We want to sell a six-axis arc welding robot arm to the companies that build welding cells. They bolt it into their own cells, so it should come complete with wire feeder and torch. Plan on 800 a year. Reach is 2,013 mm to the wrist centre. Payload is 8 kg including the torch, with the load's centre up to 150 mm ahead of the tool flange. The base has to turn a full circle, and the torch should roll 300° each way. I'd like at least 150°/s on the three big joints and 350°/s on the wrist. The torch is rated 350 A at 60% duty.

It lives in spatter, dust and the odd hosing down, so IP65. Robot and welding kit together stay under 350 kg, because that's what customers can lift into a cell. Their floor plates have four M20 anchors on 370 × 310 mm, and tools fit ISO 9409-1-50-7-M6. Our existing cabinet runs on 400 V three-phase and holds the servo drives. It connects through one motor cable (heavy-duty connector, size 24 B) and one data cable (6-pole M23, RS-422). People do crash robots: if one of the three big joints runs into its end stop at full speed, the customer should get away with a cheap repair, not a rebuild.

Parts and assembly should come in around €14,000, welding kit included, and tooling has to pay back at our volume. We have milling, turning, sheet metal, welding, painting and assembly in house. Around us are foundries for sand, gravity and die casting, a forge, gear cutters, heat treaters, plastics moulders, extruders, and firms for electronics and cable sets.

---

**What the shoulder has to hold**

The worst static case is the arm stretched out level. From the shoulder axis (A2) to the wrist centre is 1,853 mm, and the load's centre lies 303 mm further out. I budget 37 kg for the link, 43 for the arm, 10 for the wrist, 14 for the feeder and its mounts, 6 for cables and 8 for payload. With their levers that makes about 1,150 N m, an estimate until the pieces are weighed.

A 3 kW, 10 N m motor through a 145:1 cycloidal reducer gives 10 × 145 × 0.83 = 1,200 N m. That covers it, but not by much, so weight far from the shoulder is what I fight.

**Two long members and a one-sided link**

The reach is 160 mm of shoulder offset, a 980 mm link, and a forearm whose wrist centre lies 860 ahead of the elbow and 150 above it: 160 + 980 + √(860² + 150²) = 2,013 mm.

A fork round the shoulder would share the load between two bearings, but it needs a second cheek and bores in line across both. A single link hung on the reducer's own bearings needs neither. The motor then lies on the axis, on the other side of the column's cheek. The elbow repeats this on a smaller scale: 4.3 N m × 129 × 0.79 = 440 N m, against roughly 230 N m of static load.

**Where the wrist motors go**

Motors at the wrist would be simplest. But three of 3 kg moved about a metre outward add 9 × 9.81 × 1.05 = 93 N m at the shoulder, more than is spare. The shafts saved give back only about half of it, and three 170 mm long motors would sit beside the arc. So they stand in a row behind the elbow and drive through three nested shafts: a 32 mm tube, a 20 mm tube and a 10 mm rod.

The rod is the delicate one. Unsupported over 0.9 m it would whirl near 1,500 rpm, and A6 at 630°/s needs 105 × 50 = 5,250. Two oiled bronze bushes cut the longest span to about 0.31 m and lift that to about 12,500 rpm. At A6's peak of 73 N m the rod winds up by 1°, which 50:1 reduces to 0.02° at the flange.

A4 has a 20:32 belt and a 49:1 hollow reducer. A5 has the same belt ratio, a mitre pair and a 50:1 strain wave gearhead. A6 runs directly to the wrist, then through mitre gears and a short belt to a second such gearhead. A5 must hold 8 × 9.81 × 0.303 = 24 N m plus a few for the hand itself; its gearhead is rated 33.

**Turning more than a circle**

A1 turns ±185°. Its motor drives a 26-tooth pinion on the 86-tooth centre gear of a hollow 36.75:1 reducer, 121.6:1 in all. The reducer's bearings also carry the tilting moment: 3,400 N m of shoulder peak plus 118 × 9.81 × 0.16 makes about 3,590, against 3,900 allowed. Forces of acceleration come on top, and the stronger reducer called for below must be sized for them.

Cables looped round the outside would need room for the whole swing. Instead the bundle rises through the middle in a nylon liner of 50 mm bore. It hangs free for 590 mm, so 185° twists it by 314° per metre on average and about 410 at the worst place; the cables are rated for 450.

A fixed stop can't allow more than a full turn. A dowel under the column therefore pushes a slider along the base, 40 mm either way.

**Stops that are meant to be spoiled**

At full stretch I estimate 208 kg m² about A1. At 200°/s that is ½ × 208 × 3.49² = 1,270 J. The slider drives this into a mild steel tube that folds; at 45 kN it takes 28 mm, and the cover's slot leaves 33. The drive's own peak is only 2,300 / 0.18 = 13 kN, which the tube bears unharmed. Should the drive push on in a crash, the 28 mm become 1,270 / (45 − 13) = 40, so it must be shown to trip in time, or tube and slot lengthened.

The shoulder flattens a steel ring lying in a vee, and the elbow bends a steel pin. A5 has rubber buffers, whose energy is still to be worked out.

**Castings at 800 a year**

Base and column are ductile iron: cheap, and near the floor, where the 350 kg limit leaves room for it. The castings from the link outward are A356-T6 aluminium.

The price and volume point to sand casting. Dies for a metre-long link would be hard to pay back, and its closed hollow needs a core that can be broken out. A fabricated steel link means welding and straightening every one. The hollow section is 134 mm wide at the waist and sees about 30 MPa of bending at the shoulder's full peak, against about 60 in fatigue for the sand-cast alloy; the core windows' notches remain to be calculated.

Twelve M12 screws hold the link to its reducer. At 60 kN, each head alone would press on 111 mm² with 540 MPa, far too much for the aluminium, so a 6 mm tempered steel ring lies under them. Friction then holds 12 × 60 kN × 0.07 m × 0.15 = 7,560 N m, against 3,400 at the drive's peak.

Brackets are laser-cut sheet, which needs no tooling. Motors, reducers, mitre gears, belts, bearings, feeder and torch are bought.

**Getting current, gas and wire to the torch**

A feeder on the floor would have to push wire through the whole moving dress pack. Over the elbow, the torch cable's free length is only 1,320 mm. The feeder stands on 15 mm of nylon and the torch on an insulated collision sensor, so welding current stays out of the arm.

At 60% duty, 350 A is 350 × √0.6 = 271 A root mean square, carried by 95 mm² up the arm and 50 mm² in the torch cable. A bent rod and a spring with a sliding ring hold that cable up.

The robot's own cables run in a conduit inside the link. A board behind the base reads all six resolvers and sends the result over the one data cable.

**Building it and opening it again**

The base gets its cable sleeve and A1 stop first, then the column with its reducer. Shoulder drive, link and elbow follow. The wrist is built with its shafts on a bench and slid into the arm.

For service, five set screws are reached through three plugs under the feeder and its bracket, which come off first; once they are slack and the forearm is unbolted, the wrist comes out with its shafts. The outer wrist motors sit on slides that move 2 mm each way to tension their belts.

**Check against the brief**

- Reach 2,013 mm: met.
- Payload 8 kg at 150 mm: to be tested. The shoulder has only about 4% in hand, so the sums hold only if the moving parts keep to their weight budget.
- Full circle: met, ±185°.
- Torch roll 300° each way: A6 turns ±350°, but the cable's life is to be tested. If A4 and A6 both turn 300° the same way, the cable twists 600 / 1.32 = 455° per metre against 300 rated. Programs must share the turn, so the controller caps the sum of A4 and A6 at 1.32 × 300 = 396° either way, which leaves the torch its 300° while A4 stays within 96°. That uses the whole rating and assumes even twist, so the life test must run at this cap. If the twist proves uneven, the cap must drop.
- Speeds: to be tested. Ratings are 175°/s or more on the big joints and 430 or more on the wrist. The shoulder motor then runs at 4,230 rpm, above the 2,900 where its 3 kW and 10 N m meet. Lifting the stretched arm at 150°/s takes 1,150 × 2.62 / 0.83 = 3,630 W, so its overload curve must cover that, or a larger motor is needed.
- 350 A at 60%: cables sized for it, heating to be tested.
- IP65: to be tested. Lip seals, O-rings, gaskets and glands close the housings, and a valve drains condensate. Hoses and sleeves need a spatter test too.
- Under 350 kg: to be checked. The pieces add up to about 301 kg. Wiring adds about 12: 4 for 3.4 m of 95 mm² cable, 2 for the torch cable and 6 for the other cables and hoses. That makes 313 kg. Beyond the shoulder, without cables and payload, the pieces come to about 38 kg for the link, 53 for arm and wrist and 14 for the feeder and its mounts. These 105 kg stand against 104 budgeted, so the shoulder keeps nearly all its margin. The limit leaves 37 kg for what a stronger A1 reducer and a new shoulder stop add.
- Anchors, tool flange, 400 V supply and cabinet connectors: met, with 22.5 mm holes on 370 × 310 mm, a 50-7-M6 flange, 400 V motors, and 24 B and 6-pole M23 sockets.
- Crash repair: missed at the shoulder, to be tested at the other two joints. The stop forces are hand sums. At A1 and the elbow, 45 and 19 kN pass through the reducers' bearings, which must be checked first. The shoulder ring's 80 kN acts about 74 mm off the axis, and those 5,900 N m load the A1 bearings past their 3,900. Nearly the whole 80 kN also goes through the A2 reducer's bearings, so both reducers must be inspected after such a crash. Before release the stop must move out from the shoulder axis until the A2 bearings stand its force, and A1 needs a reducer with stronger bearings, which costs money and weight. Both must be sized for more than 80 kN, where the ring only starts to yield: 900 J over the 9 mm that it flattens make 100 kN on average, or 7,400 N m. Still to be worked out are the stop's new place and force, how column and link carry it there, and which reducer then fits. The model doesn't have these changes yet: it still has the present shoulder stop and A1 reducer. A4 and A6 have no hard stops and rely on the controller.
- €14,000: not costed. Sand castings, sheet brackets, bought drives and only three motor sizes serve it. Quotes are needed, and the tooling's payback at 800 a year has to be calculated from them.

Two possible collisions stay open. The torch can touch the wrist's neck near either end of A5, and the support rod can touch the A1 motor when the elbow folds past −115° with the link upright. Before release the controller must block both, and the cell builders have yet to be asked whether they can spare these poses. Until then, programs must keep out of both.

design.py (build123d, millimetres) builds the pieces and their assembly, and ends with product, the parts list, where each made piece names the folder of its shop programs. Its other words: bodies: what moves as one, the first standing still; joins: how the copies of a body hold; joints: a tree, each at 0 in the pose drawn; stops: copies that meet at the end of a range; couples: gears, screws, belts and cables; followers: pushed along until they touch; cables: drawn only; order: each copy with the way it comes from, and how far; show: about six seconds of the product at work; stands: false if it is held, hung or bolted down; mounted: what a wall, door or bench holds; yearly: how many are made in a year; spec: the ratings, loads, sizes and flows of such a product; drives: what moves each axis; tools: tool points with their payload; harnesses: wires and cables with their ends, holds and runs, cut to length. Part 1 of 5:

FILE: design.py
"""Six-axis arc welding robot, 8 kg, 2,013 mm reach, with wire feeder and torch."""
import functools
import math
from bisect import bisect
from collections import namedtuple
from itertools import accumulate

from build123d import *


# ---- Axes. The arm points along +x; its left side is +y.
A2_X, A2_Z, LINK, A4_Z, A5_X, FLANGE_X = 160, 520, 980, 150, 860, 153
POSE = {"A1": 0, "A2": -89, "A3": 110, "A4": -10, "A5": 54, "A6": 74}
LIMITS = {"A1": (-185, 185), "A2": (-185, 65), "A3": (-138, 175), "A4": (-350, 350), "A5": (-130, 130), "A6": (-350, 350)}
# The torch cable and the dress packs are long enough for these whole ranges, but the controller caps the sum of A4 and A6 at 396 degrees either way, to keep the torch cable within its rated twist. As with any tool, a program keeps the torch off the forearm and the rod off the column.
ZERO = {"A1": 0, "A2": -90, "A3": 140, "A4": 0, "A5": 60, "A6": 0}  # where each axis is mastered
ON_FLOOR = Location()
ON_LINK = Pos(A2_X, 0, A2_Z) * Rot(0, POSE["A2"] + 90, 0)
ON_ARM = ON_LINK * Pos(0, 0, LINK) * Rot(0, POSE["A3"] - 90, 0)
ON_WRIST = ON_ARM * Pos(A5_X, 0, A4_Z) * Rot(POSE["A4"], 0, 0)
ON_HAND = ON_WRIST * Rot(0, POSE["A5"], 0)
ON_FLANGE = ON_HAND * Pos(FLANGE_X, 0, 0) * Rot(POSE["A6"], 0, 0) * Plane((0, 0, 0), (0, 0, 1), (1, 0, 0)).location  # at A6's zero the tool pin and the torch are on top
FRAMES = {"base": ON_FLOOR, "column": ON_FLOOR, "link": ON_LINK, "arm": ON_ARM, "wrist": ON_WRIST, "hand": ON_HAND, "flange": ON_FLANGE}


def top(x, y, z): return Plane((x, y, z), (1, 0, 0), (0, 0, 1))
def under(x, y, z): return Plane((x, y, z), (-1, 0, 0), (0, 0, -1))
def right(x, y, z): return Plane((x, y, z), (1, 0, 0), (0, -1, 0))
def left(x, y, z): return Plane((x, y, z), (-1, 0, 0), (0, 1, 0))
def front(x, y, z): return Plane((x, y, z), (0, 1, 0), (1, 0, 0))
def rear(x, y, z): return Plane((x, y, z), (0, -1, 0), (-1, 0, 0))
def polar(r, angle, x=0, y=0): return x + r * math.cos(math.radians(angle)), y + r * math.sin(math.radians(angle))
def ring(pcd, count, start=0.5): return [polar(pcd / 2, 360 * (k + start) / count) for k in range(count)]
def corners(w, h): return [(-w / 2, -h / 2), (w / 2, -h / 2), (w / 2, h / 2), (-w / 2, h / 2)]
def pair(pitch): return [(-pitch / 2, 0), (pitch / 2, 0)]


def on(plane, x=0, y=0, z=0, turn=0):
    """A plane moved and turned within another."""
    return Plane(plane.location * Pos(x, y, z) * Rot(0, 0, turn))


def flipped(plane):
    return Plane(plane.origin, plane.x_dir, -plane.z_dir)


# ---- Shop standards
ONE, FIXTURE_D = [(0, 0)], 8.5
DRAFT, STOCK, LEAD_IN, BOND, LIGHT_PRESS, PRESS, SLIP, RUN, FLOAT = 2, 3, 0.5, 0.03, 0.01, 0.03, 0.04, 0.1, 1
PITCH = {3: 0.5, 4: 0.7, 5: 0.8, 6: 1, 8: 1.25, 10: 1.5, 12: 1.75}
CLEAR = {3: 3.4, 4: 4.5, 5: 5.5, 6: 6.6, 8: 9, 10: 11, 12: 13.5}
HEAD = {3: (5.5, 2.5), 4: (7, 3), 5: (8.5, 4), 6: (10, 5), 8: (13, 6), 10: (16, 8), 12: (18, 10)}  # ISO 4762: head, socket
KEY = {10: (3, 3, 1.8, 1.4), 14: (5, 5, 3, 2.3), 19: (6, 6, 3.5, 2.8), 20: (3, 3, 1.8, 1.4), 24: (8, 7, 4, 3.3), 32: (3, 3, 1.8, 1.4)}  # DIN 6885 by shaft: width, height, depth in shaft and hub; small ones in the tubes
SMALL_KEY, SET_SCREW, END_WASHER, CLAMP_GAP = 8, (4, 6), (12, 4.3, 1.6), 0.5
SNAP_RING = {10: (12.1, 9.5, 1), 20: (22.7, 19.2, 1.2), 32: (35.6, 31, 1.5)}  # type WR by shaft: outside, groove, width
B6800, B6805, B6808, B6204 = (10, 19, 5), (25, 37, 7), (40, 52, 7), (20, 47, 14)
SHEET, BEND_R = 6, 6
CONE = 20  # the lead-in for an O-ring or a cable, degrees a side

# ---- Bought drives. A reducer's z = 0 is the face that its case bears on, and its output looks along +z.
Reducer = namedtuple("Reducer", "flange thick spigot deep collar high hub face back bore case_ring hub_ring")
RED_A1 = Reducer(250, 24, 199, 25, 199, 40, 170, 47, 30, 84, (233, 12, 10), (130, 9, 12))
RED_A2 = Reducer(238, 24, 202, 30, 202, 43, 176, 50, 45, 40, (221, 24, 10), (140, 12, 12))
RED_A3 = Reducer(189, 20, 160, 24, 160, 41, 136, 48, 34, 32, (175, 24, 8), (108, 16, 8))
RED_A4 = Reducer(118, 10, 96, 14, 96, 25, 84, 28, 16, 40, (107, 12, 5), (66, 8, 5))
RED_HAND = Reducer(90, 10, 68, 10, 70, 17, 58, 20, 0, 10, (80, 8, 4), (46, 8, 4))
HAND_INPUT, HAND_THREAD, HAND_BOSS, HAND_SHOULDER = 28, (4, 10), (34, 16), (14, 16.5)  # the gearhead's input shaft, the thread in its end, its bearing boss and its shoulder
HUB_DOWEL, HUB_DOWEL_AT = (10, 20), (0, -38)  # a diamond pin, relieved toward the pilot, clocks the link on each carrier
Motor = namedtuple("Motor", "side length flange pilot rise pcd screw hole shaft reach power signal aim")
PILOT_HIGH, SOCKET_UP, SOCKET_OUT, SOCKETS, MOTOR_TURNS = 6, 18, 22, (62, 22), (90, 180)
MAIN_MOTOR = Motor(126, 235, 14, 110, PILOT_HIGH, 130, 8, 9, 24, 50, 26, 16, 0)
ELBOW_MOTOR = Motor(96, 225, 10, 80, PILOT_HIGH, 100, 6, 7, 19, 40, 20, 16, 0)
WRIST_MOTOR = Motor(72, 170, 8, 60, 3, 75, 5, 5.8, 14, 30, 20, 16, 135)  # its pilot ends half way through the slide

# ---- Base
FOOT, FOOT_T, ANCHORS, ANCHOR_D, FOOT_PINS = (430, 370), 22, (370, 310), 22.5, [(90, 166), (-90, -166)]
BASE_DECK, BASE_TOP, BASE_CEILING = 270, 275, 246
FOOT_BOLTS, DECK_BOLTS = corners(310, 340), [polar(104, angle) for angle in (0, 70, 140, 200, 290)]
BASE_BELL = [(0, 10), (182, 10), (182, FOOT_T - 1), (163, FOOT_T + 2, 14), (152, 225, 40), (122, 256, 10), (120, BASE_TOP + STOCK, 3), (0, BASE_TOP + STOCK)]
BASE_ROOM = [(0, -30), (153, -30), (141, 220, 30), (112, BASE_CEILING - STOCK, 10), (29, BASE_CEILING - STOCK), (29, 300), (0, 300)]
FLOOR_PLATE, FLOOR_RECESS = (344, 2), 8
SUMP_X, SUMP_D, FIXTURE_PLUG = 140, 8, (10, 10)  # a valve lets condensate out through the floor plate; sealed set screws close the fixture holes
BOX_X, BOX_Z, BOX, BOX_DEEP, BOX_WINDOW = -FOOT[0] / 2, 112, (210, 170), 90, (178, 138)
LID_T, GASKET_T, GASKET_LAND = 4, 1, 20
BULKHEAD, BULKHEAD_T, GLAND_WAY = rear(-160, 30, 100), 9, 54  # a cast wall parts the connector box from the bell
GLAND, GLAND_INSERT, GLAND_SPOTS = (84, 6, 54, 20), (44, 29, 14), [polar(35, angle) for angle in (25, 155, 205, 335)]  # flange and body, across and high; outside, bundle and length
LID_X = BOX_X - BOX_DEEP - GASKET_T
BOARD, BOARD_CORNER, BOARD_T, BOARD_AT, BOARD_HOLES, SPACER_H = (112, 90), 4, 1.6, (-26, 21), (100, 70), 8
DATA_PLUG_AT, RESOLVER_PLUGS = (-22, 36), [(x, y) for y in (-37, -15) for x in (-29, 0, 29)]
DATA_NETS = ["+24V", "GND", "RX+", "RX-", "TX+", "TX-"]
def resolver_nets(axis): return [f"{winding}{axis}{side}" for winding in ("EXC", "SIN", "COS") for side in "+-"] + ["SCREEN"]
MOTOR_SOCKET_AT, MOTOR_SOCKET_CUT, MOTOR_SOCKET_HOLES = (54, 0), (35, 112), (32, 130)  # heavy-duty housing, size 24 B
DATA_SOCKET_AT, DATA_SOCKET_CUT, DATA_SOCKET_HOLES, EARTH_AT = (-52, -44), 20, (20, 20), (-5, -46)  # M23 flange socket
SLEEVE_D, SLEEVE_BORE, SLEEVE_END, SEAL, SEAL_Z = 70, 58, 65, (65, 80, 8), 381
LINER_BORE, LINER_COLLAR, LINER_TOP = 50, 12, SEAL_Z + 25
SEAL_LEAD, DRAIN_X, DRAIN_Y, DRAIN_D = (2, 5.5), -37.5, 21, 8  # the lead-in follows DIN 3760; the drain runs between two carrier screws
FOOT_EYES = [(-130, -160), (-130, 160)]  # M12 for eyebolts DIN 580, whose rings sweep 54, with two M10 on the column
DRAG_R, DRAG_PIN, DRAG_TRAVEL, DRAG_DECK = 180, (20, 60, 40), 40, 232  # the dowel's diameter, length and depth
DRAG_FOOT, DRAG_NOSE, DRAG_COVER, DRAG_PLAY = (35, 60), (20, 24, 55), (74, 246, 8), 0.5  # width, length and height
DRAG_DEEP, DRAG_POCKET, CRUSH_TUBE = 32, 44, (25, 21, 45)
DRAG_FACE = top(-DRAG_R, 0, DRAG_DECK - DRAG_DEEP)
DRAG_END = DRAG_TRAVEL + DRAG_FOOT[1] / 2 + CRUSH_TUBE[2]
CORBEL = [(155, 108), (185, DRAG_END + 15), (DRAG_DECK + STOCK, DRAG_END + 14)]  # z and half width of the block that backs the tubes

# ---- Rotating column
SKIRT_Z, A1_Z, DECK_Z, LUG_Z = 262, BASE_DECK + RED_A1.face, 435, 304
A1_MODULE, A1_WHEEL, A1_PINION, A1_TEETH_Z, BACKLASH = 2, 86, 26, (357, 373), 0.12
A1_MOTOR_X = -A1_MODULE * (A1_WHEEL + A1_PINION) / 2
TOWER_Z = 530  # the cables rise through a cast tower, and leave it by a gland
DRUM_ROOM = [(0, SKIRT_Z - 30), (156, SKIRT_Z - 30), (152, 364, 8), (132, 366, 8), (130, A1_Z - STOCK), (96.5, A1_Z - STOCK), (95, 378, 4), (33, 378), (33, TOWER_Z - 28),
             (GLAND_WAY / 2, TOWER_Z - 16), (GLAND_WAY / 2, TOWER_Z + STOCK), (46, TOWER_Z + STOCK), (46, 610), (0, 610)]
A2_Y, A2_MOTOR_Y, SKIRT_R, CHEEK_TOP, CHEEK_EDGE, SKIRT_DRAFT = -70, 10, 168, A2_Z + 135, 12, 1.5
# The skin is one loft. The drum rolls over into the motor's deck, and a rib sweeps from the deck and the drum's shoulder up round the cheek.
CHEEK_ANGLES = (252, 262, 273, 287, 302, 317, 329, 338, 346, 354, 3, 15, 30)  # where the cheek's outline comes down on the skirt, from the rib round the chin
DECK_PLAN = [  # the rest of the outline: angle and radius on the skirt, x and y on the deck
    (47, 168, 60, 0), (64, 168, 54, 46), (81, 168, 26, 68), (98, 168, -16, 69), (114, 168, -62, 69), (129, 173, -110, 69), (143, 185, -156, 69), (156, 194, -180, 69),
    (168, 194, -180, 38), (180, 193, -180, 0), (192, 194, -180, -38), (204, 193, -180, -67), (216, 184, -156, -67), (228, 173, -90, -67), (241, 168, -46, -62)]
COLUMN_ROWS = [  # z; per cent of the skirt's outline at the sides and at the chin, and of the deck's; the cheek's rear and front x, near and far y
    (SKIRT_Z, 100, 100, 101, -30, 160, -80, -4), (315, 100, 100, 101, -30, 172, -80, -4), (352, 100, 60, 101, -30, 204, -80, -4), (370, 97, 38, 101, -30, 218, -80, -4),
    (380, 87, 26, 101, -29, 226, -79, -5), (386, 67, 19, 101, -28, 231, -78, -6), (391, 43, 14, 101, -27, 235, -77, -7), (398, 22, 9, 101, -26, 241, -76, -8),
    (408, 9, 3, 101, -24, 249, -75, -10), (420, 3, 0, 101, -22, 258, -73, -13), (434, 0, 0, 100, -20, 268, -71, -15), (446, 0, 0, 91, -18, 276, -69, -17),
    (460, 0, 0, 56, -15, 284, -68, -18), (476, 0, 0, 22, -11, 291, -67, -18), (496, 0, 0, 6, -6, 296, -67, -18), (A2_Z, 0, 0, 1, 2, 298, -67, -18),
    (548, 0, 0, 0, 12, 295, -67, -18), (575, 0, 0, 0, 26, 287, -67, -18), (605, 0, 0, 0, 48, 269, -67, -18), (630, 0, 0, 0, 76, 243, -67, -18),
    (645, 0, 0, 0, 102, 218, -66, -19), (CHEEK_TOP, 0, 0, 0, 130, 190, -63, -22)]
TOWER = [(47, DECK_Z - 10), (43.5, TOWER_Z + STOCK, 2)]
REAR_ROOM = (-45, 135)  # the skirt's room follows its bulge under the motor: centre and radius
CHEEK_BACK = [(0, -30), (126, -30), (108, -4, 20), (102, 67, 4), (92, 67, 4), (88, A2_MOTOR_Y + STOCK), (0, A2_MOTOR_Y + STOCK)]
CHEEK_ROOM = [(0, -90), (98, -90), (96, -20, 6), (52, -14), (52, 30), (0, 30)]
GUIDE_LUG, HOLDER_LUGS, LIFT_LUGS, A1_GAUGE = (219, 218), [(202, 260), (216, 138)], [(220, 297), (200, 58), (210, 240)], (204, 80)  # radius and angle
# A ledge runs round the near side under the conduit, and two ears stand on the far side. All are hollow underneath.
LEDGES = [[(-200, -120, 28), (-168, -161, 28), (-20, -72, 160), (100, -196, 28), (100, -60, 28), (-140, -70, 28)],
          *([(*polar(r, angle), 27), (*polar(110, angle), 56)] for r, angle in (HOLDER_LUGS[1], LIFT_LUGS[1]))]
LEDGE_Z, LEDGE_T, LEDGE_RIM, LEDGE_CLIP = LUG_Z - 2, 17, 11, (4, -220)
PINION_FLOOR, PINION_WALL = A1_TEETH_Z[0] - 8, 12
A2_STOP, A2_GAUGE, SPARE_BOSS = (148, 240), (156, 62), (20, A2_Y - 30, 408)
# The link's flanks press a steel ring into a vee on the column. Peak torque makes 46 kN; the ring yields at 80 kN, and 900 J flatten it by 9 mm, in 6 degrees.
CRUSH_RING, STOP_VEE, STOP_LUG, BIG_WASHER = (42, 25, 45), 30, 48, (28, 9, 3)  # outside, bore and length; each flank's lean
STOP_SHELF, STOP_SHELF_AT = [(46, LEDGE_Z - 2), (41, LEDGE_Z + 6, 8), (38, 389, 12)], (72, -128)
GUIDE, GUIDE_FLARE = (80, 60, 82), 14  # split at the conduit's middle
HOLDER, CONDUIT_D, CONDUIT_UP = (24, 46), 34.5, 32

# ---- Link arm
LINK_Y = A2_Y - RED_A2.face
LINK_FLANK = [(12, 107.3), (620, 67), (974, 81.8)]
LINK_INNER, LINK_PARTING, HUB_PILOT = LINK_Y - 2, -138, 3
LINK_CROWN = [(-120, -204), (150, -210), (520, -197), (820, -200), (1080, -194)]  # z, y of the outer face's ridge
CROWN_SAG = (5.6, 14)  # half way out from the ridge, and all the way
RECESSES = [(0, 92, 84, -138), (LINK, 70, 64, -140)]  # z, radius at the mouth, at the floor, y of the floor
PRESSURE_RING = (162, 118)  # spreads each M12's 60 kN to 115 MPa on the casting, so friction holds 7,500 N m
ELBOW_RING = (123, 88)  # spreads each M8's 26 kN to 87 MPa, so friction holds 3,400 N m
LINK_ROOM = [(50, -62, 62, 147, 197, 4), (150, -72, 72, 137, 197, 4), (330, -62, 62, 134, 191, 4), (560, -55, 55, 134, 185, 4), (820, -56, 56, 135, 188, 4), (945, -44, 44, 143, 189, 4)]
CORE_WINDOWS, CORE_WINDOW_D = (135, 470, 806), 70
CLIP_X, CLIP_PADS = -20, [(122, -213), (480, -201), (815, -203)]
SPARE_PADS = [(26, 131, -213), (22, 806, -203), (-38, 877, -201)]
TIE_BAR, TIE_BAR_Y = 12, -149
DRESS_D, TAIL_PACK_D, CLIP_T, CLIP_W, CLIP_TAB = 34, 39, 1, 15, 13

# ---- Arm housing and forearm
A3_Y, A3_MOTOR_Y, A3_WALL, A3_ROOM_D = LINK_Y + RED_A3.face, 10, 20, 200
ARM_REAR, ARM_FRONT, NOSE_X, PLATE_T = -80, 477, 730, 12
ARM_ROWS = [(-88, 56, 113, 4.5), (-40, 61, 112, 4), (10, 67, 102, 3.2), (80, 73, 86, 2.5), (170, 76, 77, 2.1), (260, 75, 75, 2), (370, 70, 70, 2), (486, 64.5, 64.5, 2)]  # x, half height, half width, fullness
BELT_ROOM = [(-110, 35, 99, 4), (-62, 35, 99, 4), (-35, 46, 99, 3.5), (-1, 52, 95, 3)]
SHAFT_ROOM = [(16, 54, 82, 2.8), (80, 62, 75, 2.4), (170, 67, 68, 2), (260, 66, 66, 2), (370, 61, 61, 2), (420, 57, 57, 2), (455, 46, 46, 2), (510, 45, 45, 2)]
BARREL = [(0, A3_Y - STOCK), (103, A3_Y - STOCK, 3), (106, 0), (105, 16, 10), (84, 22, 5), (82, 48, 3), (73, 48, 3), (70, A3_MOTOR_Y + STOCK), (0, A3_MOTOR_Y + STOCK)]
BARREL_ROOM = [(0, -100), (77, -100), (77, -48, 2), (86, -44, 4), (86, A3_MOTOR_Y - A3_WALL, 6), (37, A3_MOTOR_Y - A3_WALL), (37, 60), (0, 60)]  # leaves 11 mm to the dry rooms, and 5 under the motor's threads
WEB, WEB_HALF, WEB_ROOM = [(0, 0, 98), (186, 96, 42), (20, 140, 40)], 52, [(116, 24, 10), (186, 96, 30), (96, 100, 18)]
WALL_X, FOREARM_PILOT, FOREARM_FLANGE = 2, (96, 5), 8
FOREARM = [(65, ARM_FRONT - 12), (65, 487, 1), (54.5, 488, 2), (54.5, 530, 300), (48, 632, 150), (62, 702, 40), (61, NOSE_X + 8)]
NOSE_POCKET, NOSE_POCKET_X, NOSE_POCKETS = (24, 56), 697, (40, 140, 220, 320)  # length, and the floor's distance from the axis
FOREARM_ROOM = [(40, ARM_FRONT - 40), (40, 490), (47, 510, 20), (41, 632, 100), (46, 690), (45, NOSE_X + 35)]
A3_STOP, ELBOW_BOSS, ARM_CLIP, SIDE_PAD_Y, LEFT_PAD = polar(220, 18.5), (168, 122), (258, 168), -80, (60, 94, A4_Z)
A3_GAUGE, A4_GAUGE, A5_GAUGE = (120, 10), 70, 64  # radius and angle, radii
# Peak torque makes 5 kN at the elbow's pin. 170 J bend it by 17 degrees at 19 kN, with 130 MPa in its seat and boss.
ELBOW_PIN, ELBOW_SHANK, ELBOW_COLLAR, ELBOW_SLEEVE, ELBOW_PIN_BOSS = (16, 68), (24, 56), (32, 3), (26, 32), 50  # diameters and lengths
STOP_RIB = [(70, 143, 13), (*A3_STOP, 16)]
ELBOW_SHELF_Z, ELBOW_HOLDER = 34, (252, -103)
MOTOR_PLATE, MOTOR_PITCH, PLATE_PINS = (226, 108, 24), 74.4, [(0, 46), (0, -46)]
MOTOR_X, MOTOR_SLIDE, PULLEY_WAY = ARM_REAR - PLATE_T, 2, 44  # the outer motors stand on slotted slides, which move so far each way to fit and tension the belts
SLIDE_WASHER = (12, 6.4, 1.6)  # ISO 7089 M6; it bridges the slot under each head
PORT_Z, BELT_PORT_Z = A4_Z + 56, A4_Z + 53  # the belt ports' seats lie 2 mm or more under the skin, all round
BELT_PORT, BELT_PORTS = (32, 1.5, 36), [(-31, -58), (-31, 58)]  # thread, pitch and head; the belts are guided on and plucked through them

# ---- Wrist drive
BELT_PITCH, BELT_W, BELT_BACK, CORD, GROOVE, PULLEY_W, RIM_T = 5, 9, 1.7, 0.57, (3, 2.15), 11, 1.5  # HTD 5M
SMALL_PULLEY, BIG_PULLEY, A5_BELT_X, A4_BELT_X, MOTOR_PULLEY_X = 20, 32, -47, -26, MOTOR_X + 7
HUB_SHRINK = 0.02  # a motor pulley goes on warm; its washer seats on the shaft's end, so the end screw doesn't load the narrow shoulder
A4_TUBE, A5_TUBE, A6_ROD = (32, 25, A4_BELT_X + 1, NOSE_X - 22), (20, 14, A5_BELT_X, A5_X - 32), (10, 0, MOTOR_X + 31, A5_X - 10)  # outside, bore, from, to
# A sealed needle bush in a ground seat at the A4 tube's rear end carries the A5 belt's pull. Oiled bronze bushes keep the shafts from whirling:
# each rides on the inner shaft between two snap rings and slides in with it, and an O-ring holds it in the tube's plain bore.
NEEDLE_BUSH, BUSH_LENGTH, BUSH_PLAY = (26, 16), 14, 0.3
BUSH_X, ROUND_IT = {A6_ROD: (540, 250), A5_TUBE: (390,)}, {A6_ROD: A5_TUBE, A5_TUBE: A4_TUBE}
COUPLING, SHAFT_LEAD = (25, 32, ARM_REAR), 1.5
A4_HUB, A5_HUB, A5_HUB_END, SET_SCREW_X = 46, 34, -27.5, {A4_TUBE: -8, A5_TUBE: -31, A6_ROD: -54}  # with the set screws slack, the wrist pulls out with its shafts
TUBE_SEAL, ROD_SEAL, CROSS_SEAL, TRUNNION_SEAL, A4_SEAL, A4_SEALS_Z = (20, 40, 7), (10, 17, 3), (12, 16, 3), (30, 37, 4), (40, 50, 5), (-15, 13)
SMALL_MITRE, BIG_MITRE = (1.25, 20, 5), (1.5, 28, 6)  # module, teeth, face
MITRE_BACK, A5_DRIVER_BACK, A5_DRIVEN_BACK, BEARING_SLEEVE_BORE, END_ROOM = 20, 44, 33, 36, 0.3
TUBE_SEAL_Z = A5_DRIVER_BACK + B6204[2] + 3
SUPPORT_RING = (B6204[1] - RUN, 37, 2.5)  # DIN 988; the driving gear's passage leaves a narrow shoulder, and this ring carries it on to the 6204's face
SHOULDER_Z = A5_DRIVER_BACK - SUPPORT_RING[2]
CROSS_X, CROSS_BEARINGS, CROSS_PULLEY, SHIM_T = 81.5, (26, 51), 57.5, 1.5
WAVE_SPRING, SEAL_RING = (18.6, 16.2, 0.25, 1.5), (26, 8)  # outside, bore, strip and fitted height; bore and length
IDLER, IDLER_THROW = (30, 13.5, 10.6), 2.5  # place and radius; its eccentric makes the hand belt's path 264.0 to 266.3 long

# ---- Wrist body and tilt housing
WRIST_REAR, A5_Y, A6_X, SMALL_STOCK = NOSE_X + RED_A4.face - A5_X, 50, 121, 2
NECK_ROWS = [(-110, 47, 47, 2), (-94, 45, 45, 2), (-74, 37, 37, 2.2), (-50, 35, 31, 2.6), (-25, 34, 31, 3), (0, 33, 31, 3)]  # x, half width, half height, fullness
WRIST_HEAD = [(0, -62), (16, -62), (16, -38), (32, -36, 5), (32, 28, 4), (45, 35, 2), (45, 56), (0, 56)]
WRIST_ROOM = [(0, -25), (25, -25, 3), (25, 32), (32, 42), (32, 75), (0, 75)]
NECK_ROOM = [(0, -130), (21, -130), (21, -35), (24, -33), (24, -8), (0, -8)]
NECK_POCKET, NECK_POCKET_AT = (38, 20), (-66, -33, 0)
SIDE_Y, SIDE_INNER, COVER_Y, CHEEK_OUT = -56, -42, -81, 78
SIDE = [(0, 0, 42), (CROSS_X, 0, 33)]
BRIDGE, HAND_NOSE = [(67, 10.5, 10), (65.5, 0, 10), (67, -10.5, 10), (100, -26, 10), (101, 0, 10), (100, 26, 10)], [(0, 84), (28, 84), (45, 108, 8), (45, A6_X + 6), (0, A6_X + 6)]
TILT_CHEEK = [(0, 0, 53), (97, -20, 12), (97, 20, 12)]
A5_BUFFER, A5_BUFFER_AT = (16, 6, 5, 6), (-80, 37)  # diameter, height, stud and its length; they meet the bridge at 131 degrees
COVER_SCREW_X, COVER_PINS, CHEEK_PINS, TOOL_FLANGE = 46, [(-36, 0), (CROSS_X + 27, 0)], [(-CROSS_X, 22), (-CROSS_X, -22)], (63, 12, 31.5, 50)  # ISO 9409-1-50-7-M6

# ---- Welding kit
SADDLE_Z, SADDLE_X, SADDLE_HALF, SADDLE_DROP, SADDLE_BEND_R = 240, (-300, -80, 205), 76, 34, 10
SADDLE_TOP, SADDLE_SETBACK = SADDLE_Z + SHEET, SADDLE_BEND_R + SHEET
TONGUE_HALF = SADDLE_HALF - SADDLE_SETBACK
FEEDER_X, FEEDER, INSULATOR, WIRE_Y, WIRE_Z = -95, (220, 90, 148), (268, 160, 15), -45, 364
FEEDER_Z, INSULATOR_Y = SADDLE_TOP + INSULATOR[2], -5
TAIL_X, TAIL, TAIL_WALL, TAIL_FORK, VALVE_X, JUNCTION_X = (-540, -246), 30, 3, (8, 25), -448, -400
SOCKET_X, SOCKET_FOOT, TAIL_CLIP = -486, 6, (-200, -51)
ROD_D, ROD_Y, ROD_BEND, ROD_BLOCK, ROD_BLOCK_X = 12, -10, 36, (64, 50, 25), 168
ROD_START, ROD_LEGS, ROD_RISE = 130, (125, 596, 160), 39
ROD_Z = SADDLE_TOP + 10
HANGER_DROP, HANGER_LEAN, HANGER_COIL = 120, 7, (17, 1.2, 70, 45)  # the spring's diameter, wire, length and turns
HANGER_RING, HANGER_TURN = (30, 3), -90  # bore and section; it swings round to face along the cable
HOOK_HOLE, HOOK_END = 5.5, 10  # the spring is hooked through a cross hole, so far from the rod's end
ADAPTER_H, SENSOR, SENSOR_NOSE = 34, (72, 76), (40, 12)
TORCH_R, TORCH_D, TORCH_LEAN, HOLDER_T, HOLDER_FOOT, SLIT = 92, 38, 5, 20, 50, 2
TORCH_SHOULDER, TORCH_PIN = -14, (4, 6, 24)  # the torch sits on a shoulder and is clocked by a pin: diameter, length, radius
TORCH_SLEEVE, PINCH_R, PINCH_PITCH, PINCH_HALF = (54, 48), 26, 26, 17  # outside and length; the two pinch screws
HOLDER_ARM = [(6, -19, 19, 1, 19, 3), (30, -15, 15, -1, 20, 3), (52, -13, 13, -1, 27, 3), (76, -17, 17, 0, 39, 3)]  # x, sides, underside, top and fullness
LEAD_CLAMP, LEAD_CLAMP_Z, LEAD_CLAMP_X = (44, 56, 44), -110, -36  # bore, outside and length
LEAD_EYES = {"air": (6, 34, -20), "sense": (4.2, 33, 40)}  # bore, radius and angle
HOLDER_Z = ADAPTER_H + SENSOR[1] + SENSOR_NOSE[1]
TORCH_FACE = Plane(Pos(TORCH_R, 0, HOLDER_Z + HOLDER_T / 2) * Rot(0, -TORCH_LEAN, 0))
def of_torch(face): return Plane(TORCH_FACE.location * face.location)

# ---- Faces that units are mounted on, each in its link's frame
A1_FACE, A2_FACE, A3_FACE = under(0, 0, A1_Z), right(A2_X, A2_Y, A2_Z), right(0, A3_Y, 0)
A4_FACE, A5_FACE, A6_FACE = front(NOSE_X, 0, A4_Z), left(0, A5_Y, 0), front(A6_X, 0, 0)
M1_FACE, M2_FACE, M3_FACE = on(under(A1_MOTOR_X, 0, DECK_Z), turn=MOTOR_TURNS[0]), on(right(A2_X, A2_MOTOR_Y, A2_Z), turn=MOTOR_TURNS[1]), right(0, A3_MOTOR_Y, 0)
M4_FACE, M5_FACE, M6_FACE = (Plane((MOTOR_X, y, A4_Z), (0, -1, 0), (1, 0, 0)) for y in (-MOTOR_PITCH, MOTOR_PITCH, 0))
BOX_FACE, LID_FACE, PLATE_FACE = rear(BOX_X, 0, BOX_Z), rear(LID_X, 0, BOX_Z), rear(ARM_REAR, 0, A4_Z)
GLANDS = [("base", BULKHEAD), ("column", on(top(0, 0, TOWER_Z), turn=65))]
FIXTURE_PLUGS = [("base", top(x, y, BASE_TOP - 1)) for x, y in DECK_BOLTS]
GUIDE_FACE, *LUG_FACES = [on(top(*polar(r, angle), LUG_Z), turn=angle + 90) for r, angle in (GUIDE_LUG, *HOLDER_LUGS)]
DRESS_CLIPS = [*(("link", on(right(CLIP_X, y, z), turn=90)) for z, y in CLIP_PADS), ("arm", on(right(ARM_CLIP[0], SIDE_PAD_Y, ARM_CLIP[1]), turn=136)),
               ("column", on(top(*LEDGE_CLIP, LUG_Z), turn=184))]
TAIL_CLIP_FACE = on(under(*TAIL_CLIP, SADDLE_Z), turn=180)
CLIP_PLACES = [*DRESS_CLIPS[:4], ("column", on(flipped(DRESS_CLIPS[4][1].offset(2 * CLIP_T)), turn=180))]  # the last one hangs over the ledge's edge
HOLDERS = [*(("column", face) for face in LUG_FACES), ("arm", on(top(*ELBOW_HOLDER, ELBOW_SHELF_Z + SHEET), turn=90)), ("arm", left(*LEFT_PAD))]
LIFT_FACES = [on(top(*polar(r, angle), LUG_Z), turn=angle) for r, angle in LIFT_LUGS]


def across(side, y, r, angle, x=0, z=0):
    """A face that looks left or right at a polar place, its x along the radius."""
    u, v = polar(r, angle, x, z)
    return on(side(u, y, v), turn=angle if side is right else -angle)


STOP_FACE, BUFFER_FACE = across(right, LINK_INNER + 6, *A2_STOP, A2_X, A2_Z), right(A3_STOP[0], SIDE_PAD_Y - SHEET, A3_STOP[1])
A5_BUFFERS = [("wrist", side(A5_BUFFER_AT[0], 0, sign * A5_BUFFER_AT[1])) for side, sign in ((top, 1), (under, -1))]
# Each cartridge goes through an ear of one link. The mastering probe presses its sprung pin down on a land of the next, whose notch it finds at ZERO. A6 has two lines
GAUGE, FEELER, GAUGE_GAP, NOTCH = (8, 12, 12, 8), (3, 2), 3, 1.5  # thread, its length, head, its height; the pin and how far it stands out at rest
GAUGE_REACH = GAUGE[1] + GAUGE_GAP
GAUGES = [("column", on(top(*polar(*A1_GAUGE), SKIRT_Z + GAUGE[1]), turn=A1_GAUGE[1])), ("column", across(left, LINK_Y + HUB_PILOT + GAUGE_REACH, *A2_GAUGE, A2_X, A2_Z)),
          ("link", across(right, LINK_INNER - GAUGE[1], A3_GAUGE[0], A3_GAUGE[1] + 90 - ZERO["A3"], 0, LINK)), ("arm", rear(NOSE_X - GAUGE[1], A4_GAUGE, A4_Z)),
          ("hand", across(left, A5_Y + GAUGE[1], A5_GAUGE, 180 + ZERO["A5"]))]
LANDS = {"A1": GAUGES[0][1].offset(-GAUGE_REACH), "A2": across(left, LINK_Y + HUB_PILOT, *A2_GAUGE),
         "A4": rear(NOSE_X - A5_X + GAUGE_GAP, A4_GAUGE, 0), "A5": left(-A5_GAUGE, A5_Y - GAUGE_GAP, 0)}
POST_FACE, POST_D, POST_SHANK = across(right, SIDE_PAD_Y, *A3_GAUGE), 16, (12, 20)  # the land of A3 is the end of a post
PLUGS = [("column", top(-8, 89, 404)), *(("column", left(A2_X, A2_MOTOR_Y, A2_Z + z)) for z in (76, -76)), *(("arm", left(0, A3_MOTOR_Y, z)) for z in (56, -56)),
         ("base", rear(-130, DRAIN_Y, 256)), ("wrist", under(0, 0, -33)), ("hand", left(CROSS_X, CHEEK_OUT - 4, 0)),
         *(("arm", top(x, 0, PORT_Z)) for x in SET_SCREW_X.values())]  # the last three close the driver's ways to the set screws
PORTS = [("arm", top(x, y, BELT_PORT_Z)) for x, y in BELT_PORTS]

# ---- Screws. A set is given by the face under its heads; grip is the way from there to the tapped face.
# All go in with thread locker, and flat joints of castings, plates and covers with liquid gasket; neither is drawn, nor are oil and grease
SCREWS = []


class Screws:
    def __init__(self, name, body, face, spots, size, length, grip):
        self.name, self.body, self.face, self.spots, self.size, self.length, self.grip = name, body, face, spots, size, length, grip
        self.piece = f"Screw M{size}x{length}"
        first = sum(len(other.spots) for other in SCREWS if other.piece == self.piece) + 1
        self.copies = [f"{self.piece}-{first + k}" for k in range(len(spots))]
        SCREWS.append(self)


def case_screws(name, body, face, unit, length):
    pcd, count, size = unit.case_ring
    return Screws(name, body, face.offset(unit.thick), ring(pcd, count), size, length, unit.thick)


def hub_spots(unit):
    pcd, count, _ = unit.hub_ring
    return ring(pcd, count, 0 if count % 2 else 0.5)


def hub_screws(name, body, face, unit, length, grip):
    size = unit.hub_ring[2]
    return Screws(name, body, face, hub_spots(unit), size, length, grip)


def motor_screws(name, body, face, motor, length):
    return Screws(name, body, flipped(face).offset(motor.flange), ring(motor.pcd, 4), motor.screw, length, motor.flange)


S_A1_CASE = case_screws("A1 reducer case", "column", A1_FACE, RED_A1, 40)
S_A1_HUB = hub_screws("A1 carrier", "base", under(0, 0, BASE_CEILING), RED_A1, 40, BASE_DECK - BASE_CEILING)
S_A2_CASE = case_screws("A2 reducer case", "column", A2_FACE, RED_A2, 40)
S_A2_HUB = hub_screws("A2 carrier", "link", right(0, RECESSES[0][3] - SHEET, 0), RED_A2, 40, LINK_Y - RECESSES[0][3] + SHEET)
S_A3_CASE = case_screws("A3 reducer case", "arm", A3_FACE, RED_A3, 35)
S_A3_HUB = hub_screws("A3 carrier", "link", right(0, RECESSES[1][3] - SHEET, LINK), RED_A3, 40, LINK_Y - RECESSES[1][3] + SHEET)
S_A4_CASE = case_screws("A4 reducer case", "arm", A4_FACE, RED_A4, 20)
S_A4_HUB = hub_screws("A4 carrier", "wrist", rear(WRIST_REAR - RED_A4.face - RED_A4.back, 0, 0), RED_A4, 55, RED_A4.face + RED_A4.back)
S_A5_CASE = case_screws("A5 gearhead", "wrist", A5_FACE, RED_HAND, 16)
S_A5_HUB = hub_screws("A5 output", "hand", A5_FACE.offset(RED_HAND.face + 4), RED_HAND, 12, 4)
S_A6_CASE = case_screws("A6 gearhead", "hand", A6_FACE, RED_HAND, 16)
S_A6_HUB = hub_screws("A6 output", "flange", top(0, 0, 5 - TOOL_FLANGE[1]), RED_HAND, 12, 5)
S_M1 = motor_screws("A1 motor", "column", M1_FACE, MAIN_MOTOR, 25)
S_M2 = motor_screws("A2 motor", "column", M2_FACE, MAIN_MOTOR, 25)
S_M3 = motor_screws("A3 motor", "arm", M3_FACE, ELBOW_MOTOR, 20)
S_WRIST_MOTORS = [motor_screws("wrist motors", "arm", face, WRIST_MOTOR, 16) for face in (M4_FACE, M5_FACE, M6_FACE)]
S_PLATE = Screws("motor plate", "arm", PLATE_FACE.offset(PLATE_T), corners(48, 92), 6, 25, PLATE_T)
S_SLIDES = Screws("motor slides", "arm", PLATE_FACE.offset(PLATE_T + SLIDE_WASHER[2]), corners(104, 88) + corners(176, 86), 6, 25, PLATE_T + SLIDE_WASHER[2])
S_FOREARM = Screws("forearm flange", "arm", front(ARM_FRONT + FOREARM_FLANGE, 0, A4_Z), ring(119, 16), 5, 20, FOREARM_FLANGE)
S_CHEEK = Screws("tilt cheek", "hand", A5_FACE.offset(20), [(-66, 14), (-66, -14), (-98, 21), (-98, -21)], 5, 30, 20)
S_COVER = Screws("belt cover", "hand", right(COVER_SCREW_X, COVER_Y + 7, 0), ONE, 6, 30, SIDE_Y - COVER_Y - 7)
CROSS_END = CROSS_PULLEY + RIM_T + PULLEY_W
CROSS_FACES = {"cross shaft": ("wrist", Plane((0, 0, 0), (-1, 0, 0), (0, -1, 0))), "hand shaft": ("hand", right(CROSS_X, 0, 0))}
ROTOR_FACES = {"A1 rotor": ("column", M1_FACE), "A2 rotor": ("column", M2_FACE), "A3 rotor": ("arm", M3_FACE), "A4 rotor": ("arm", M4_FACE), "A5 rotor": ("arm", M5_FACE)}
FRAMES |= {body: FRAMES[link] * face.location for body, (link, face) in (CROSS_FACES | ROTOR_FACES).items()}
S_SHAFT_ENDS = {body: Screws("shaft end", body, top(0, 0, motor.reach + grip), ONE, motor.screw, length, grip)
                for body, (motor, length, grip) in zip(ROTOR_FACES, ((MAIN_MOTOR, 16, 3), (MAIN_MOTOR, 20, 7), (ELBOW_MOTOR, 16, 6), (WRIST_MOTOR, 12, 2), (WRIST_MOTOR, 12, 2)))}
S_IDLER = Screws("belt idler", "hand", right(IDLER[0] - IDLER_THROW, -CROSS_END, IDLER[1]), ONE, 4, 20, CROSS_END + SIDE_Y)
S_PULLEYS = {body: Screws("pulley screw", body, top(0, 0, CROSS_END + RIM_T), ONE, 4, 10, RIM_T + CLAMP_GAP) for body in CROSS_FACES}


def mitre_face(gear):
    """How far a mitre gear's face lies from its apex."""
    module, teeth, width = gear
    cone = module * teeth / math.sqrt(2)
    return (1 - width / cone) * (cone + 1.8 * module) / math.sqrt(2)


FRAMES |= {"A5 input": ON_WRIST * left(0, 0, 0).location, "A6 input": ON_HAND * on(front(CROSS_X, 0, 0), turn=180).location}
HEAD_GEARS = {"A5 input": (BIG_MITRE, A5_DRIVEN_BACK, A5_Y), "A6 input": (SMALL_MITRE, MITRE_BACK, A6_X - CROSS_X)}  # the gear, and from its apex to its back and to the gearhead's flange
S_MITRES = {body: Screws("mitre gear", body, under(0, 0, mitre_face(gear) - END_WASHER[2]), ONE, 4, length, flange - HAND_INPUT - mitre_face(gear) + END_WASHER[2])
            for (body, (gear, _, flange)), length in zip(HEAD_GEARS.items(), (12, 10))}
S_FLOOR = Screws("floor plate", "base", under(0, 0, FLOOR_RECESS - FLOOR_PLATE[1]), ring(326, 6), 5, 10, FLOOR_PLATE[1])
S_BOX = Screws("connector box", "base", BOX_FACE.offset(8), corners(BOX[0] - 26, BOX[1] - 26), 6, 20, 8)
S_LID = Screws("interface plate", "base", LID_FACE.offset(LID_T), corners(110, BOX[1] - 18) + corners(BOX[0] - 18, 80), 5, 16, LID_T + GASKET_T)
S_MOTOR_SOCKET = Screws("motor socket", "base", on(LID_FACE, *MOTOR_SOCKET_AT, LID_T + 6), corners(*MOTOR_SOCKET_HOLES), 4, 10, 6)
S_DATA_SOCKET = Screws("data socket", "base", on(LID_FACE, *DATA_SOCKET_AT, LID_T + 3), corners(*DATA_SOCKET_HOLES), 3, 6, 3)
BOARD_FACE = flipped(on(LID_FACE, *BOARD_AT, -SPACER_H))
S_BOARD = Screws("board", "base", BOARD_FACE.offset(BOARD_T), corners(*BOARD_HOLES), 3, 6, BOARD_T)
S_EARTH = Screws("earth stud", "base", flipped(on(LID_FACE, *EARTH_AT)), ONE, 6, 20, 0)
S_LINK_EARTH = Screws("earth screw", "link", left(0, LINK_INNER - 5, CORE_WINDOWS[1] + 22), ONE, 5, 10, 0)
S_GLANDS = [Screws("gland", body, face.offset(GLAND[1]), GLAND_SPOTS, 4, 12, GLAND[1]) for body, face in GLANDS]
S_DRESS_CLIPS = [Screws("dress pack clip", body, face.offset(2 * CLIP_T), ONE, 6, 10, 2 * CLIP_T) for body, face in DRESS_CLIPS]
S_HOLDERS = [Screws("conduit holder", body, face.offset(7), ONE, 6, length, 7) for (body, face), length in zip(HOLDERS, (16, 16, 14, 16))]
S_GUIDE = Screws("conduit guide", "column", GUIDE_FACE.offset(7), pair(40), 6, 16, 7)
S_GUIDE_CAP = Screws("guide cap", "column", GUIDE_FACE.offset(CONDUIT_UP + 15), corners(50, 47), 5, 30, 15)
S_STOP = Screws("crush ring", "column", STOP_FACE.offset(CRUSH_RING[2] + BIG_WASHER[2]), ONE, 8, 60, CRUSH_RING[2] + BIG_WASHER[2])
S_DRAG = Screws("stop cover", "base", top(-DRAG_R, 0, DRAG_DECK + DRAG_COVER[2]), corners(53, 84) + pair(53), 8, 25, DRAG_COVER[2])  # the slider lifts with 28 kN in a crash
S_ELBOW = Screws("elbow bracket", "arm", right(ELBOW_BOSS[0], SIDE_PAD_Y - SHEET, ELBOW_BOSS[1]), ONE, 8, 20, SHEET)
S_SADDLE = Screws("feeder bracket", "arm", top(28, 0, SADDLE_TOP), corners(146, 50), 8, 20, SHEET)
S_FEEDER = Screws("feeder", "arm", top(FEEDER_X, 0, FEEDER_Z + 8), corners(FEEDER[0] + 24, 40), 6, 30, 8 + INSULATOR[2])
FEED_MOTOR_FACE, FEED_PLATE_FACE = top(-160, 36, FEEDER_Z + 104), right(FEEDER_X, WIRE_Y + 8, WIRE_Z - 9)
WINDOW, WINDOW_FACE, DOOR, DOOR_DROP, DOOR_T = (180, 100), FEED_PLATE_FACE.offset(48), (212, 126), 10, 3
HINGE, HINGE_PITCH, HINGE_HOLES, HINGE_DROP = (28, 12, 1.5), 150, 16, 11
S_FEED_MOTOR = Screws("feeder motor", "arm", FEED_MOTOR_FACE.offset(4), [(50, 14), (50, -14)], 4, 12, 4)
S_FEED_PLATE = Screws("feed plate", "arm", FEED_PLATE_FACE.offset(2), pair(144), 4, 8, 2)
S_DOOR = Screws("feeder door", "arm", WINDOW_FACE.offset(DOOR_T), corners(WINDOW[0] + 14, WINDOW[1] - 12)[2:], 4, 12, DOOR_T)
S_HINGES = Screws("door hinges", "arm", on(WINDOW_FACE, 0, -DOOR_DROP - DOOR[1] / 2 - HINGE_DROP, HINGE[2]), pair(HINGE_PITCH - HINGE_HOLES) + pair(HINGE_PITCH + HINGE_HOLES), 3, 6, HINGE[2])
S_TAIL = Screws("tail bar", "arm", top(TAIL_X[1] - 26, WIRE_Y, SADDLE_TOP + TAIL_WALL), pair(32), 6, 8, TAIL_WALL)
S_VALVE = Screws("gas valve", "arm", top(VALVE_X, WIRE_Y, SADDLE_TOP + TAIL_WALL), pair(30), 5, 12, TAIL_WALL)
S_JUNCTION = Screws("control coupler", "arm", under(JUNCTION_X, WIRE_Y, SADDLE_TOP + TAIL - TAIL_WALL), pair(30), 5, 12, TAIL_WALL)
S_SOCKET = Screws("current socket", "arm", right(SOCKET_X, WIRE_Y - TAIL / 2 - SOCKET_FOOT, SADDLE_TOP + TAIL / 2), pair(16), 5, 10, SOCKET_FOOT)
S_TAIL_CLIP = Screws("tail clip", "arm", TAIL_CLIP_FACE.offset(2 * CLIP_T), ONE, 6, 8, 2 * CLIP_T)

S_ROD_BLOCK = Screws("rod block", "arm", top(ROD_BLOCK_X, ROD_Y, SADDLE_TOP + ROD_BLOCK[2]), corners(44, 32), 6, 30, ROD_BLOCK[2])
S_ROD = Screws("rod clamp screw", "arm", top(ROD_BLOCK_X + 14, ROD_Y, ROD_Z + ROD_D / 2 + 12), ONE, 6, 12, 3)
S_ROD_PIN = Screws("rod cross screw", "arm", top(ROD_BLOCK_X - 22, ROD_Y, SADDLE_TOP + ROD_BLOCK[2]), ONE, 5, 30, ROD_BLOCK[2])
S_ADAPTER = Screws("adapter", "flange", top(0, 0, 22), ring(TOOL_FLANGE[3], 4), 6, 30, 22)
S_SENSOR = Screws("collision sensor", "flange", top(0, 0, ADAPTER_H + 30), ring(TOOL_FLANGE[3] + 2, 4, 0), 5, 40, 30)
S_TORCH_HOLDER = Screws("torch holder", "flange", top(0, 0, HOLDER_Z + HOLDER_T - 6), ring(26, 4), 5, 25, HOLDER_T - 6)
S_TORCH_CLAMP = Screws("torch clamp", "flange", of_torch(on(left(PINCH_R, 11, TORCH_SHOULDER + TORCH_SLEEVE[1] / 2), turn=90)), pair(PINCH_PITCH), 5, 25, 11 + SLIT / 2)
S_LEAD_CLAMP = Screws("lead clamp", "flange", of_torch(on(left(LEAD_CLAMP_X, 12, LEAD_CLAMP_Z), turn=90)), pair(PINCH_PITCH), 6, 22, 12 + SLIT / 2)

# ---- Features. Machined ones are listed in MACHINED as they are cut, and the piece's programs are written from that list.
MACHINED = []
ABOVE = (Align.CENTER, Align.CENTER, Align.MIN)


def spun(profile, face=Plane.XY, mode=Mode.ADD):
    """Revolves (radius, height) corners about the face's normal; a third number rounds that corner."""
    with BuildSketch(Plane(face.origin, face.x_dir, -face.y_dir)) as half:
        Polygon(*[p[:2] for p in profile], align=None)
        for r, z, radius in (p for p in profile if len(p) > 2):
            fillet(half.vertices().sort_by_distance((r, z, 0))[0], radius)
    revolve(half.sketch, Axis(face.origin, face.z_dir), mode=mode)


def closed(profile):
    return [(0, profile[0][1]), *profile, (0, profile[-1][1])]


def rounds(face, d, z0, z1, spots=ONE, mode=Mode.ADD):
    with Locations(*[face.location * Pos(x, y, z0) for x, y in spots]):
        Cylinder(d / 2, z1 - z0, align=ABOVE, mode=mode)


def holes(face, d, depth, spots=ONE):
    rounds(face, d, -depth, 0, spots, Mode.SUBTRACT)


def block(face, w, h, z0, z1, corner=0, taper=0, mode=Mode.ADD):
    with BuildSketch(face.offset(z0)) as plan:
        RectangleRounded(w, h, corner) if corner else Rectangle(w, h)
    extrude(plan.sketch, z1 - z0, taper=taper, mode=mode)


def boss(face, d, deep, stock=STOCK, slope=8):
    """A cast boss with stock on its face."""
    spun([(0, -deep), (d / 2 + (deep + stock) * math.tan(math.radians(slope)), -deep), (d / 2, stock, 1.5), (0, stock)], face)


def hull(circles, face=Plane.XY):
    """The outline stretched round (x, y, radius) circles, given anticlockwise."""
    touch = []
    for (x0, y0, r0), (x1, y1, r1) in zip(circles, circles[1:] + circles[:1]):
        touch.append(math.degrees(math.atan2(y1 - y0, x1 - x0) - math.acos((r0 - r1) / math.hypot(x1 - x0, y1 - y0))))
    with BuildSketch(face) as outline:
        with BuildLine():
            for k, (x, y, r) in enumerate(circles):
                start, end, (xn, yn, rn) = touch[k - 1], touch[k], circles[(k + 1) % len(circles)]
                ThreePointArc(polar(r, start, x, y), polar(r, start + (end - start) % 360 / 2, x, y), polar(r, end, x, y))
                Line(polar(r, end, x, y), polar(rn, end, xn, yn))
        make_face()
    return outline.sketch


def drafted(face, x0, x1, y0, y1, high=130):
    """Trims the part to a box whose sides lean in from the parting on both sides."""
    with BuildSketch(on(face, (x0 + x1) / 2, (y0 + y1) / 2)) as plan:
        Rectangle(x1 - x0, y1 - y0)
    with BuildPart() as flask:
        extrude(plan.sketch, high, both=True, taper=1.5)
    add(flask.part, mode=Mode.INTERSECT)


def faced(name, face, size, hole=0, stock=STOCK + 1, walled=False):
    """A machined face: round (size is its diameter) or oblong; walled if it lies sunk."""
    if isinstance(size, tuple):
        block(face, *size, 0, stock, 9 * walled, mode=Mode.SUBTRACT)
    else:
        rounds(face, size, 0, stock, mode=Mode.SUBTRACT)
    MACHINED.append(dict(kind="face", name=name, face=face, size=size, hole=hole, stock=stock, walled=walled))


def seat(name, face, d, depth, cored=0, fit=True, cone=0):
    """A bore with a flat floor; one that fits is H7 and has a lead-in. cone is the length of a gentler one."""
    lead = cone or LEAD_IN * fit
    mouth = d / 2 + (cone * math.tan(math.radians(CONE)) or lead)
    spun([(0, -depth), (d / 2, -depth), *([(d / 2, -lead)] if lead else []), (mouth, 0), (0, 0)], face, Mode.SUBTRACT)
    MACHINED.append(dict(kind="seat", name=name, face=face, d=d, depth=depth, cored=cored, fit=fit, cone=cone))


def o_ring_size(pilot):
    """Bore and cord of the O-ring on a pilot."""
    return (pilot - 4, 2.5) if pilot > 150 else (pilot - 2.5, 1.5) if pilot > 20 else (pilot - 1.5, 1)


def sealed_seat(name, face, d, depth, cored):
    """A seat for a pilot with an O-ring: its lead-in is as long as the cord is thick."""
    seat(name, face, d, depth, cored, cone=o_ring_size(d)[1])


def spigot(name, face, d, depth, outside, lead=LEAD_IN):
    """A pilot with a lead-in, cut back to a shoulder."""
    spun([(d / 2 - lead, 0), *([(d / 2, -lead)] if lead else []), (d / 2, -depth), (outside / 2, -depth), (outside / 2, 0)], face, Mode.SUBTRACT)
    MACHINED.append(dict(kind="spigot", name=name, face=face, d=d, depth=depth, outside=outside, lead=lead))


def back_faced(name, face, d, width, outside):
    """The hidden side of a flange, cut from the face's side with a T-slot cutter."""
    spun([(d / 2, 0), (d / 2, -width), (outside / 2, -width), (outside / 2, 0)], face, Mode.SUBTRACT)
    MACHINED.append(dict(kind="back", name=name, face=face, d=d, width=width, outside=outside))


def slit(name, face, width, length, reach):
    """A saw cut under the face, from its origin out along its x."""
    block(on(face, reach / 2), reach, length, -width, 0, mode=Mode.SUBTRACT)
    MACHINED.append(dict(kind="slit", name=name, face=face, width=width, length=length))


def notched(name, face, length, depth=NOTCH):
    """A 90 degree vee along the face's x."""
    with BuildSketch(Plane(face.location * front(-length / 2, 0, 0).location)) as vee:
        Polygon((0, -depth), (depth + 1, 1), (-depth - 1, 1), align=None)
    extrude(vee.sketch, length, mode=Mode.SUBTRACT)
    MACHINED.append(dict(kind="notch", name=name, face=face, length=length, depth=depth))


def drilled(name, face, d, depth, spots=ONE, through=True, above=0):
    holes(face.offset(above), d, depth + above, spots)
    MACHINED.append(dict(kind="drill", name=name, face=face, d=d, depth=depth, spots=spots, through=through, above=above))


def sunk(name, face, d, above, spots=ONE):
    """Counterbores or spot faces down to the face."""
    rounds(face, d, 0, above, spots, Mode.SUBTRACT)
    MACHINED.append(dict(kind="sink", name=name, face=face, d=d, spots=spots, above=above))


def stepped(name, face, d, depth, drill, deeper, spots):
    """Holes whose drill goes deeper than the tap or reamer."""
    with BuildPart() as cutter:
        spun(closed([(drill / 2, -depth - deeper), (drill / 2, -depth)] * bool(deeper) + [(d / 2, -depth), (d / 2, 0)]))
    add([face.location * Pos(x, y) * cutter.part for x, y in spots], mode=Mode.SUBTRACT)
    MACHINED.append(dict(kind="drill", name=name, face=face, d=drill, depth=depth + deeper, spots=spots, through=not deeper, above=0))


def reamed(name, face, d, depth, spots=ONE, through=False):
    stepped(name, face, d, depth, d - (0.2 if d < 13 else 0.5), 2 * (not through), spots)
    MACHINED.append(dict(kind="ream", name=name, face=face, d=d, depth=depth, spots=spots, through=through))


def tapped(name, face, size, depth, spots=ONE, through=False, pitch=None):
    pitch = pitch or PITCH[size]
    stepped(name, face, size, depth, round(size - pitch + 0.01, 1), 2 * pitch * (not through), spots)
    MACHINED.append(dict(kind="tap", name=name, face=face, d=size, pitch=pitch, depth=depth, spots=spots, through=through))


def within(face, origin):
    """A face of the link's frame as seen from a piece that stands at origin."""
    return Plane(origin.location.inverse() * face.location)


def threads_for(screws, origin=Plane.XY, through=0):
    depth = through or screws.length - screws.grip + math.ceil(1.5 * PITCH[screws.size])
    tapped(screws.name, within(screws.face, origin).offset(-screws.grip), screws.size, depth, screws.spots, bool(through))


def holes_for(screws, origin=Plane.XY, sink=0, depth=None):
    face = within(screws.face, origin)
    if sink:
        sunk(screws.name, face, HEAD[screws.size][0] + 1, sink, screws.spots)
    drilled(screws.name, face, CLEAR[screws.size], depth or screws.grip, screws.spots)


def lathed(outer, inner=()):
    """A turned blank from the (radius, height) corners of its outside and its bore."""
    spun([*outer, *inner[::-1]] if inner else closed(outer))
    MACHINED.append(dict(kind="turn", outer=outer, inner=inner))


def turned(outside, bores=(), lead=LEAD_IN, nose=None):
    """A turned blank from (diameter, from, to) steps along z, with a lead-in on every outer corner and bore mouth; nose is a longer one at the top."""
    def run(steps, way):
        points = []
        for k, (d, z0, z1) in enumerate(steps):
            free = [not 0 <= j < len(steps) or way * (d - steps[j][0]) > 2 * lead for j in (k - 1, k + 1)]
            points += [(d / 2 - way * lead, z0), (d / 2, z0 + lead)] if free[0] else [(d / 2, z0)]
            points += [(d / 2, z1 - lead), (d / 2 - way * lead, z1)] if free[1] else [(d / 2, z1)]
        return points
    outer, inner = run(outside, 1), run(bores, -1)
    if nose:
        d, _, end = outside[-1]
        outer[-2:] = [(d / 2, end - nose[1]), (d / 2 - nose[0], end)]
    lathed(outer, inner)


def keyway(shaft, z0, z1):
    """A broached keyway toward +x."""
    side, reach = KEY[shaft][0], shaft / 2 + KEY[shaft][3]
    block(top(reach / 2, 0, 0), reach, side, z0, z1, mode=Mode.SUBTRACT)
    MACHINED.append(dict(kind="keyway", w=side, reach=reach, z0=z0, z1=z1))


def key_face(shaft, z):
    """The floor of a keyseat on the +x side, its length along z."""
    return Plane((shaft / 2 - KEY[shaft][2], 0, z), (0, 0, 1), (1, 0, 0))


def key(face, shaft, length, mode=Mode.ADD):
    with BuildSketch(face) as plan:
        SlotOverall(length, KEY[shaft][0])
    extrude(plan.sketch, KEY[shaft][1], mode=mode)


def keyseat(shaft, z, length):
    width, _, depth, _ = KEY[shaft]
    key(key_face(shaft, z), shaft, length, Mode.SUBTRACT)
    MACHINED.append(dict(kind="keyseat", name="keyseat", face=key_face(shaft, z).offset(depth), w=width, length=length, depth=depth))


def radial(d, angle, z):
    """The face that looks outward on a round of diameter d."""
    return Plane((*polar(d / 2, angle), z), (0, 0, 1), (*polar(1, angle), 0))


def section(x, y0, y1, z0, z1, n):
    """The outline across x: n = 2 is an ellipse, 4 nearly square. Both halves lean in from the parting by the draft."""
    y, half, mid, edges = (y0 + y1) / 2, (y1 - y0) / 2, (z0 + z1) / 2, []
    for high in (z1 - mid, z0 - mid):
        lean = math.tan(math.radians(DRAFT)) * abs(high)
        turns = [k * math.pi / 400 for k in range(401)]
        rise = [abs(math.sin(t)) ** (2 / n) if 0 < k < 400 else 0 for k, t in enumerate(turns)]
        fine = [Vector(x, y + (half - lean * r) * math.copysign(abs(math.cos(t)) ** (2 / n), math.cos(t)), mid + high * r) for t, r in zip(turns, rise)]
        run = [0, *accumulate((b - a).length for a, b in zip(fine, fine[1:]))]
        spots = [(bisect(run, s := run[-1] * k / 12) - 1, s) for k in range(1, 12)]
        points = [fine[0], *(fine[i] + (fine[i + 1] - fine[i]) * ((s - run[i]) / (run[i + 1] - run[i])) for i, s in spots), fine[-1]]
        ways = [Vector(0, -lean, way * high).normalized() * (run[-1] / 12) for way in (1, -1)]
        edges.append(Edge.make_spline(points, ways, parameters=list(range(13)), scale=False))
    return Wire(edges)


def even(rows, count=16):
    """Rows at even steps, on curves that pass through the given ones and never overshoot them."""
    steps = [b[0] - a[0] for a, b in zip(rows, rows[1:])]
    rates = [[(v - u) / h for u, v in zip(a, b)] for a, b, h in zip(rows, rows[1:], steps)]
    slopes = [rates[0], *([2 * p * q / (p + q) if p * q > 0 else 0 for p, q in zip(a, b)] for a, b in zip(rates, rates[1:])), rates[-1]]
    out = []
    for i in range(count):
        s, k = i * sum(steps) / (count - 1), 0
        while k < len(steps) - 1 and s > steps[k]:
            s, k = s - steps[k], k + 1
        t, h = s / steps[k], steps[k]
        out.append([(1 + 2 * t) * (1 - t) ** 2 * a + t * (1 - t) ** 2 * h * p + t * t * (3 - 2 * t) * b + t * t * (t - 1) * h * q for a, b, p, q in zip(rows[k], rows[k + 1], slopes[k], slopes[k + 1])])
    return out


def lofted(rows, face):
    """A smooth body along the face's x, through rows (x, y0, y1, z0, z1, n) or centred ones (x, half y, half z, n)."""
    rows = [r if len(r) == 6 else (r[0], -r[1], r[1], -r[2], r[2], r[3]) for r in rows]
    add(Solid.make_loft([face * section(*r) for r in even(rows)]))
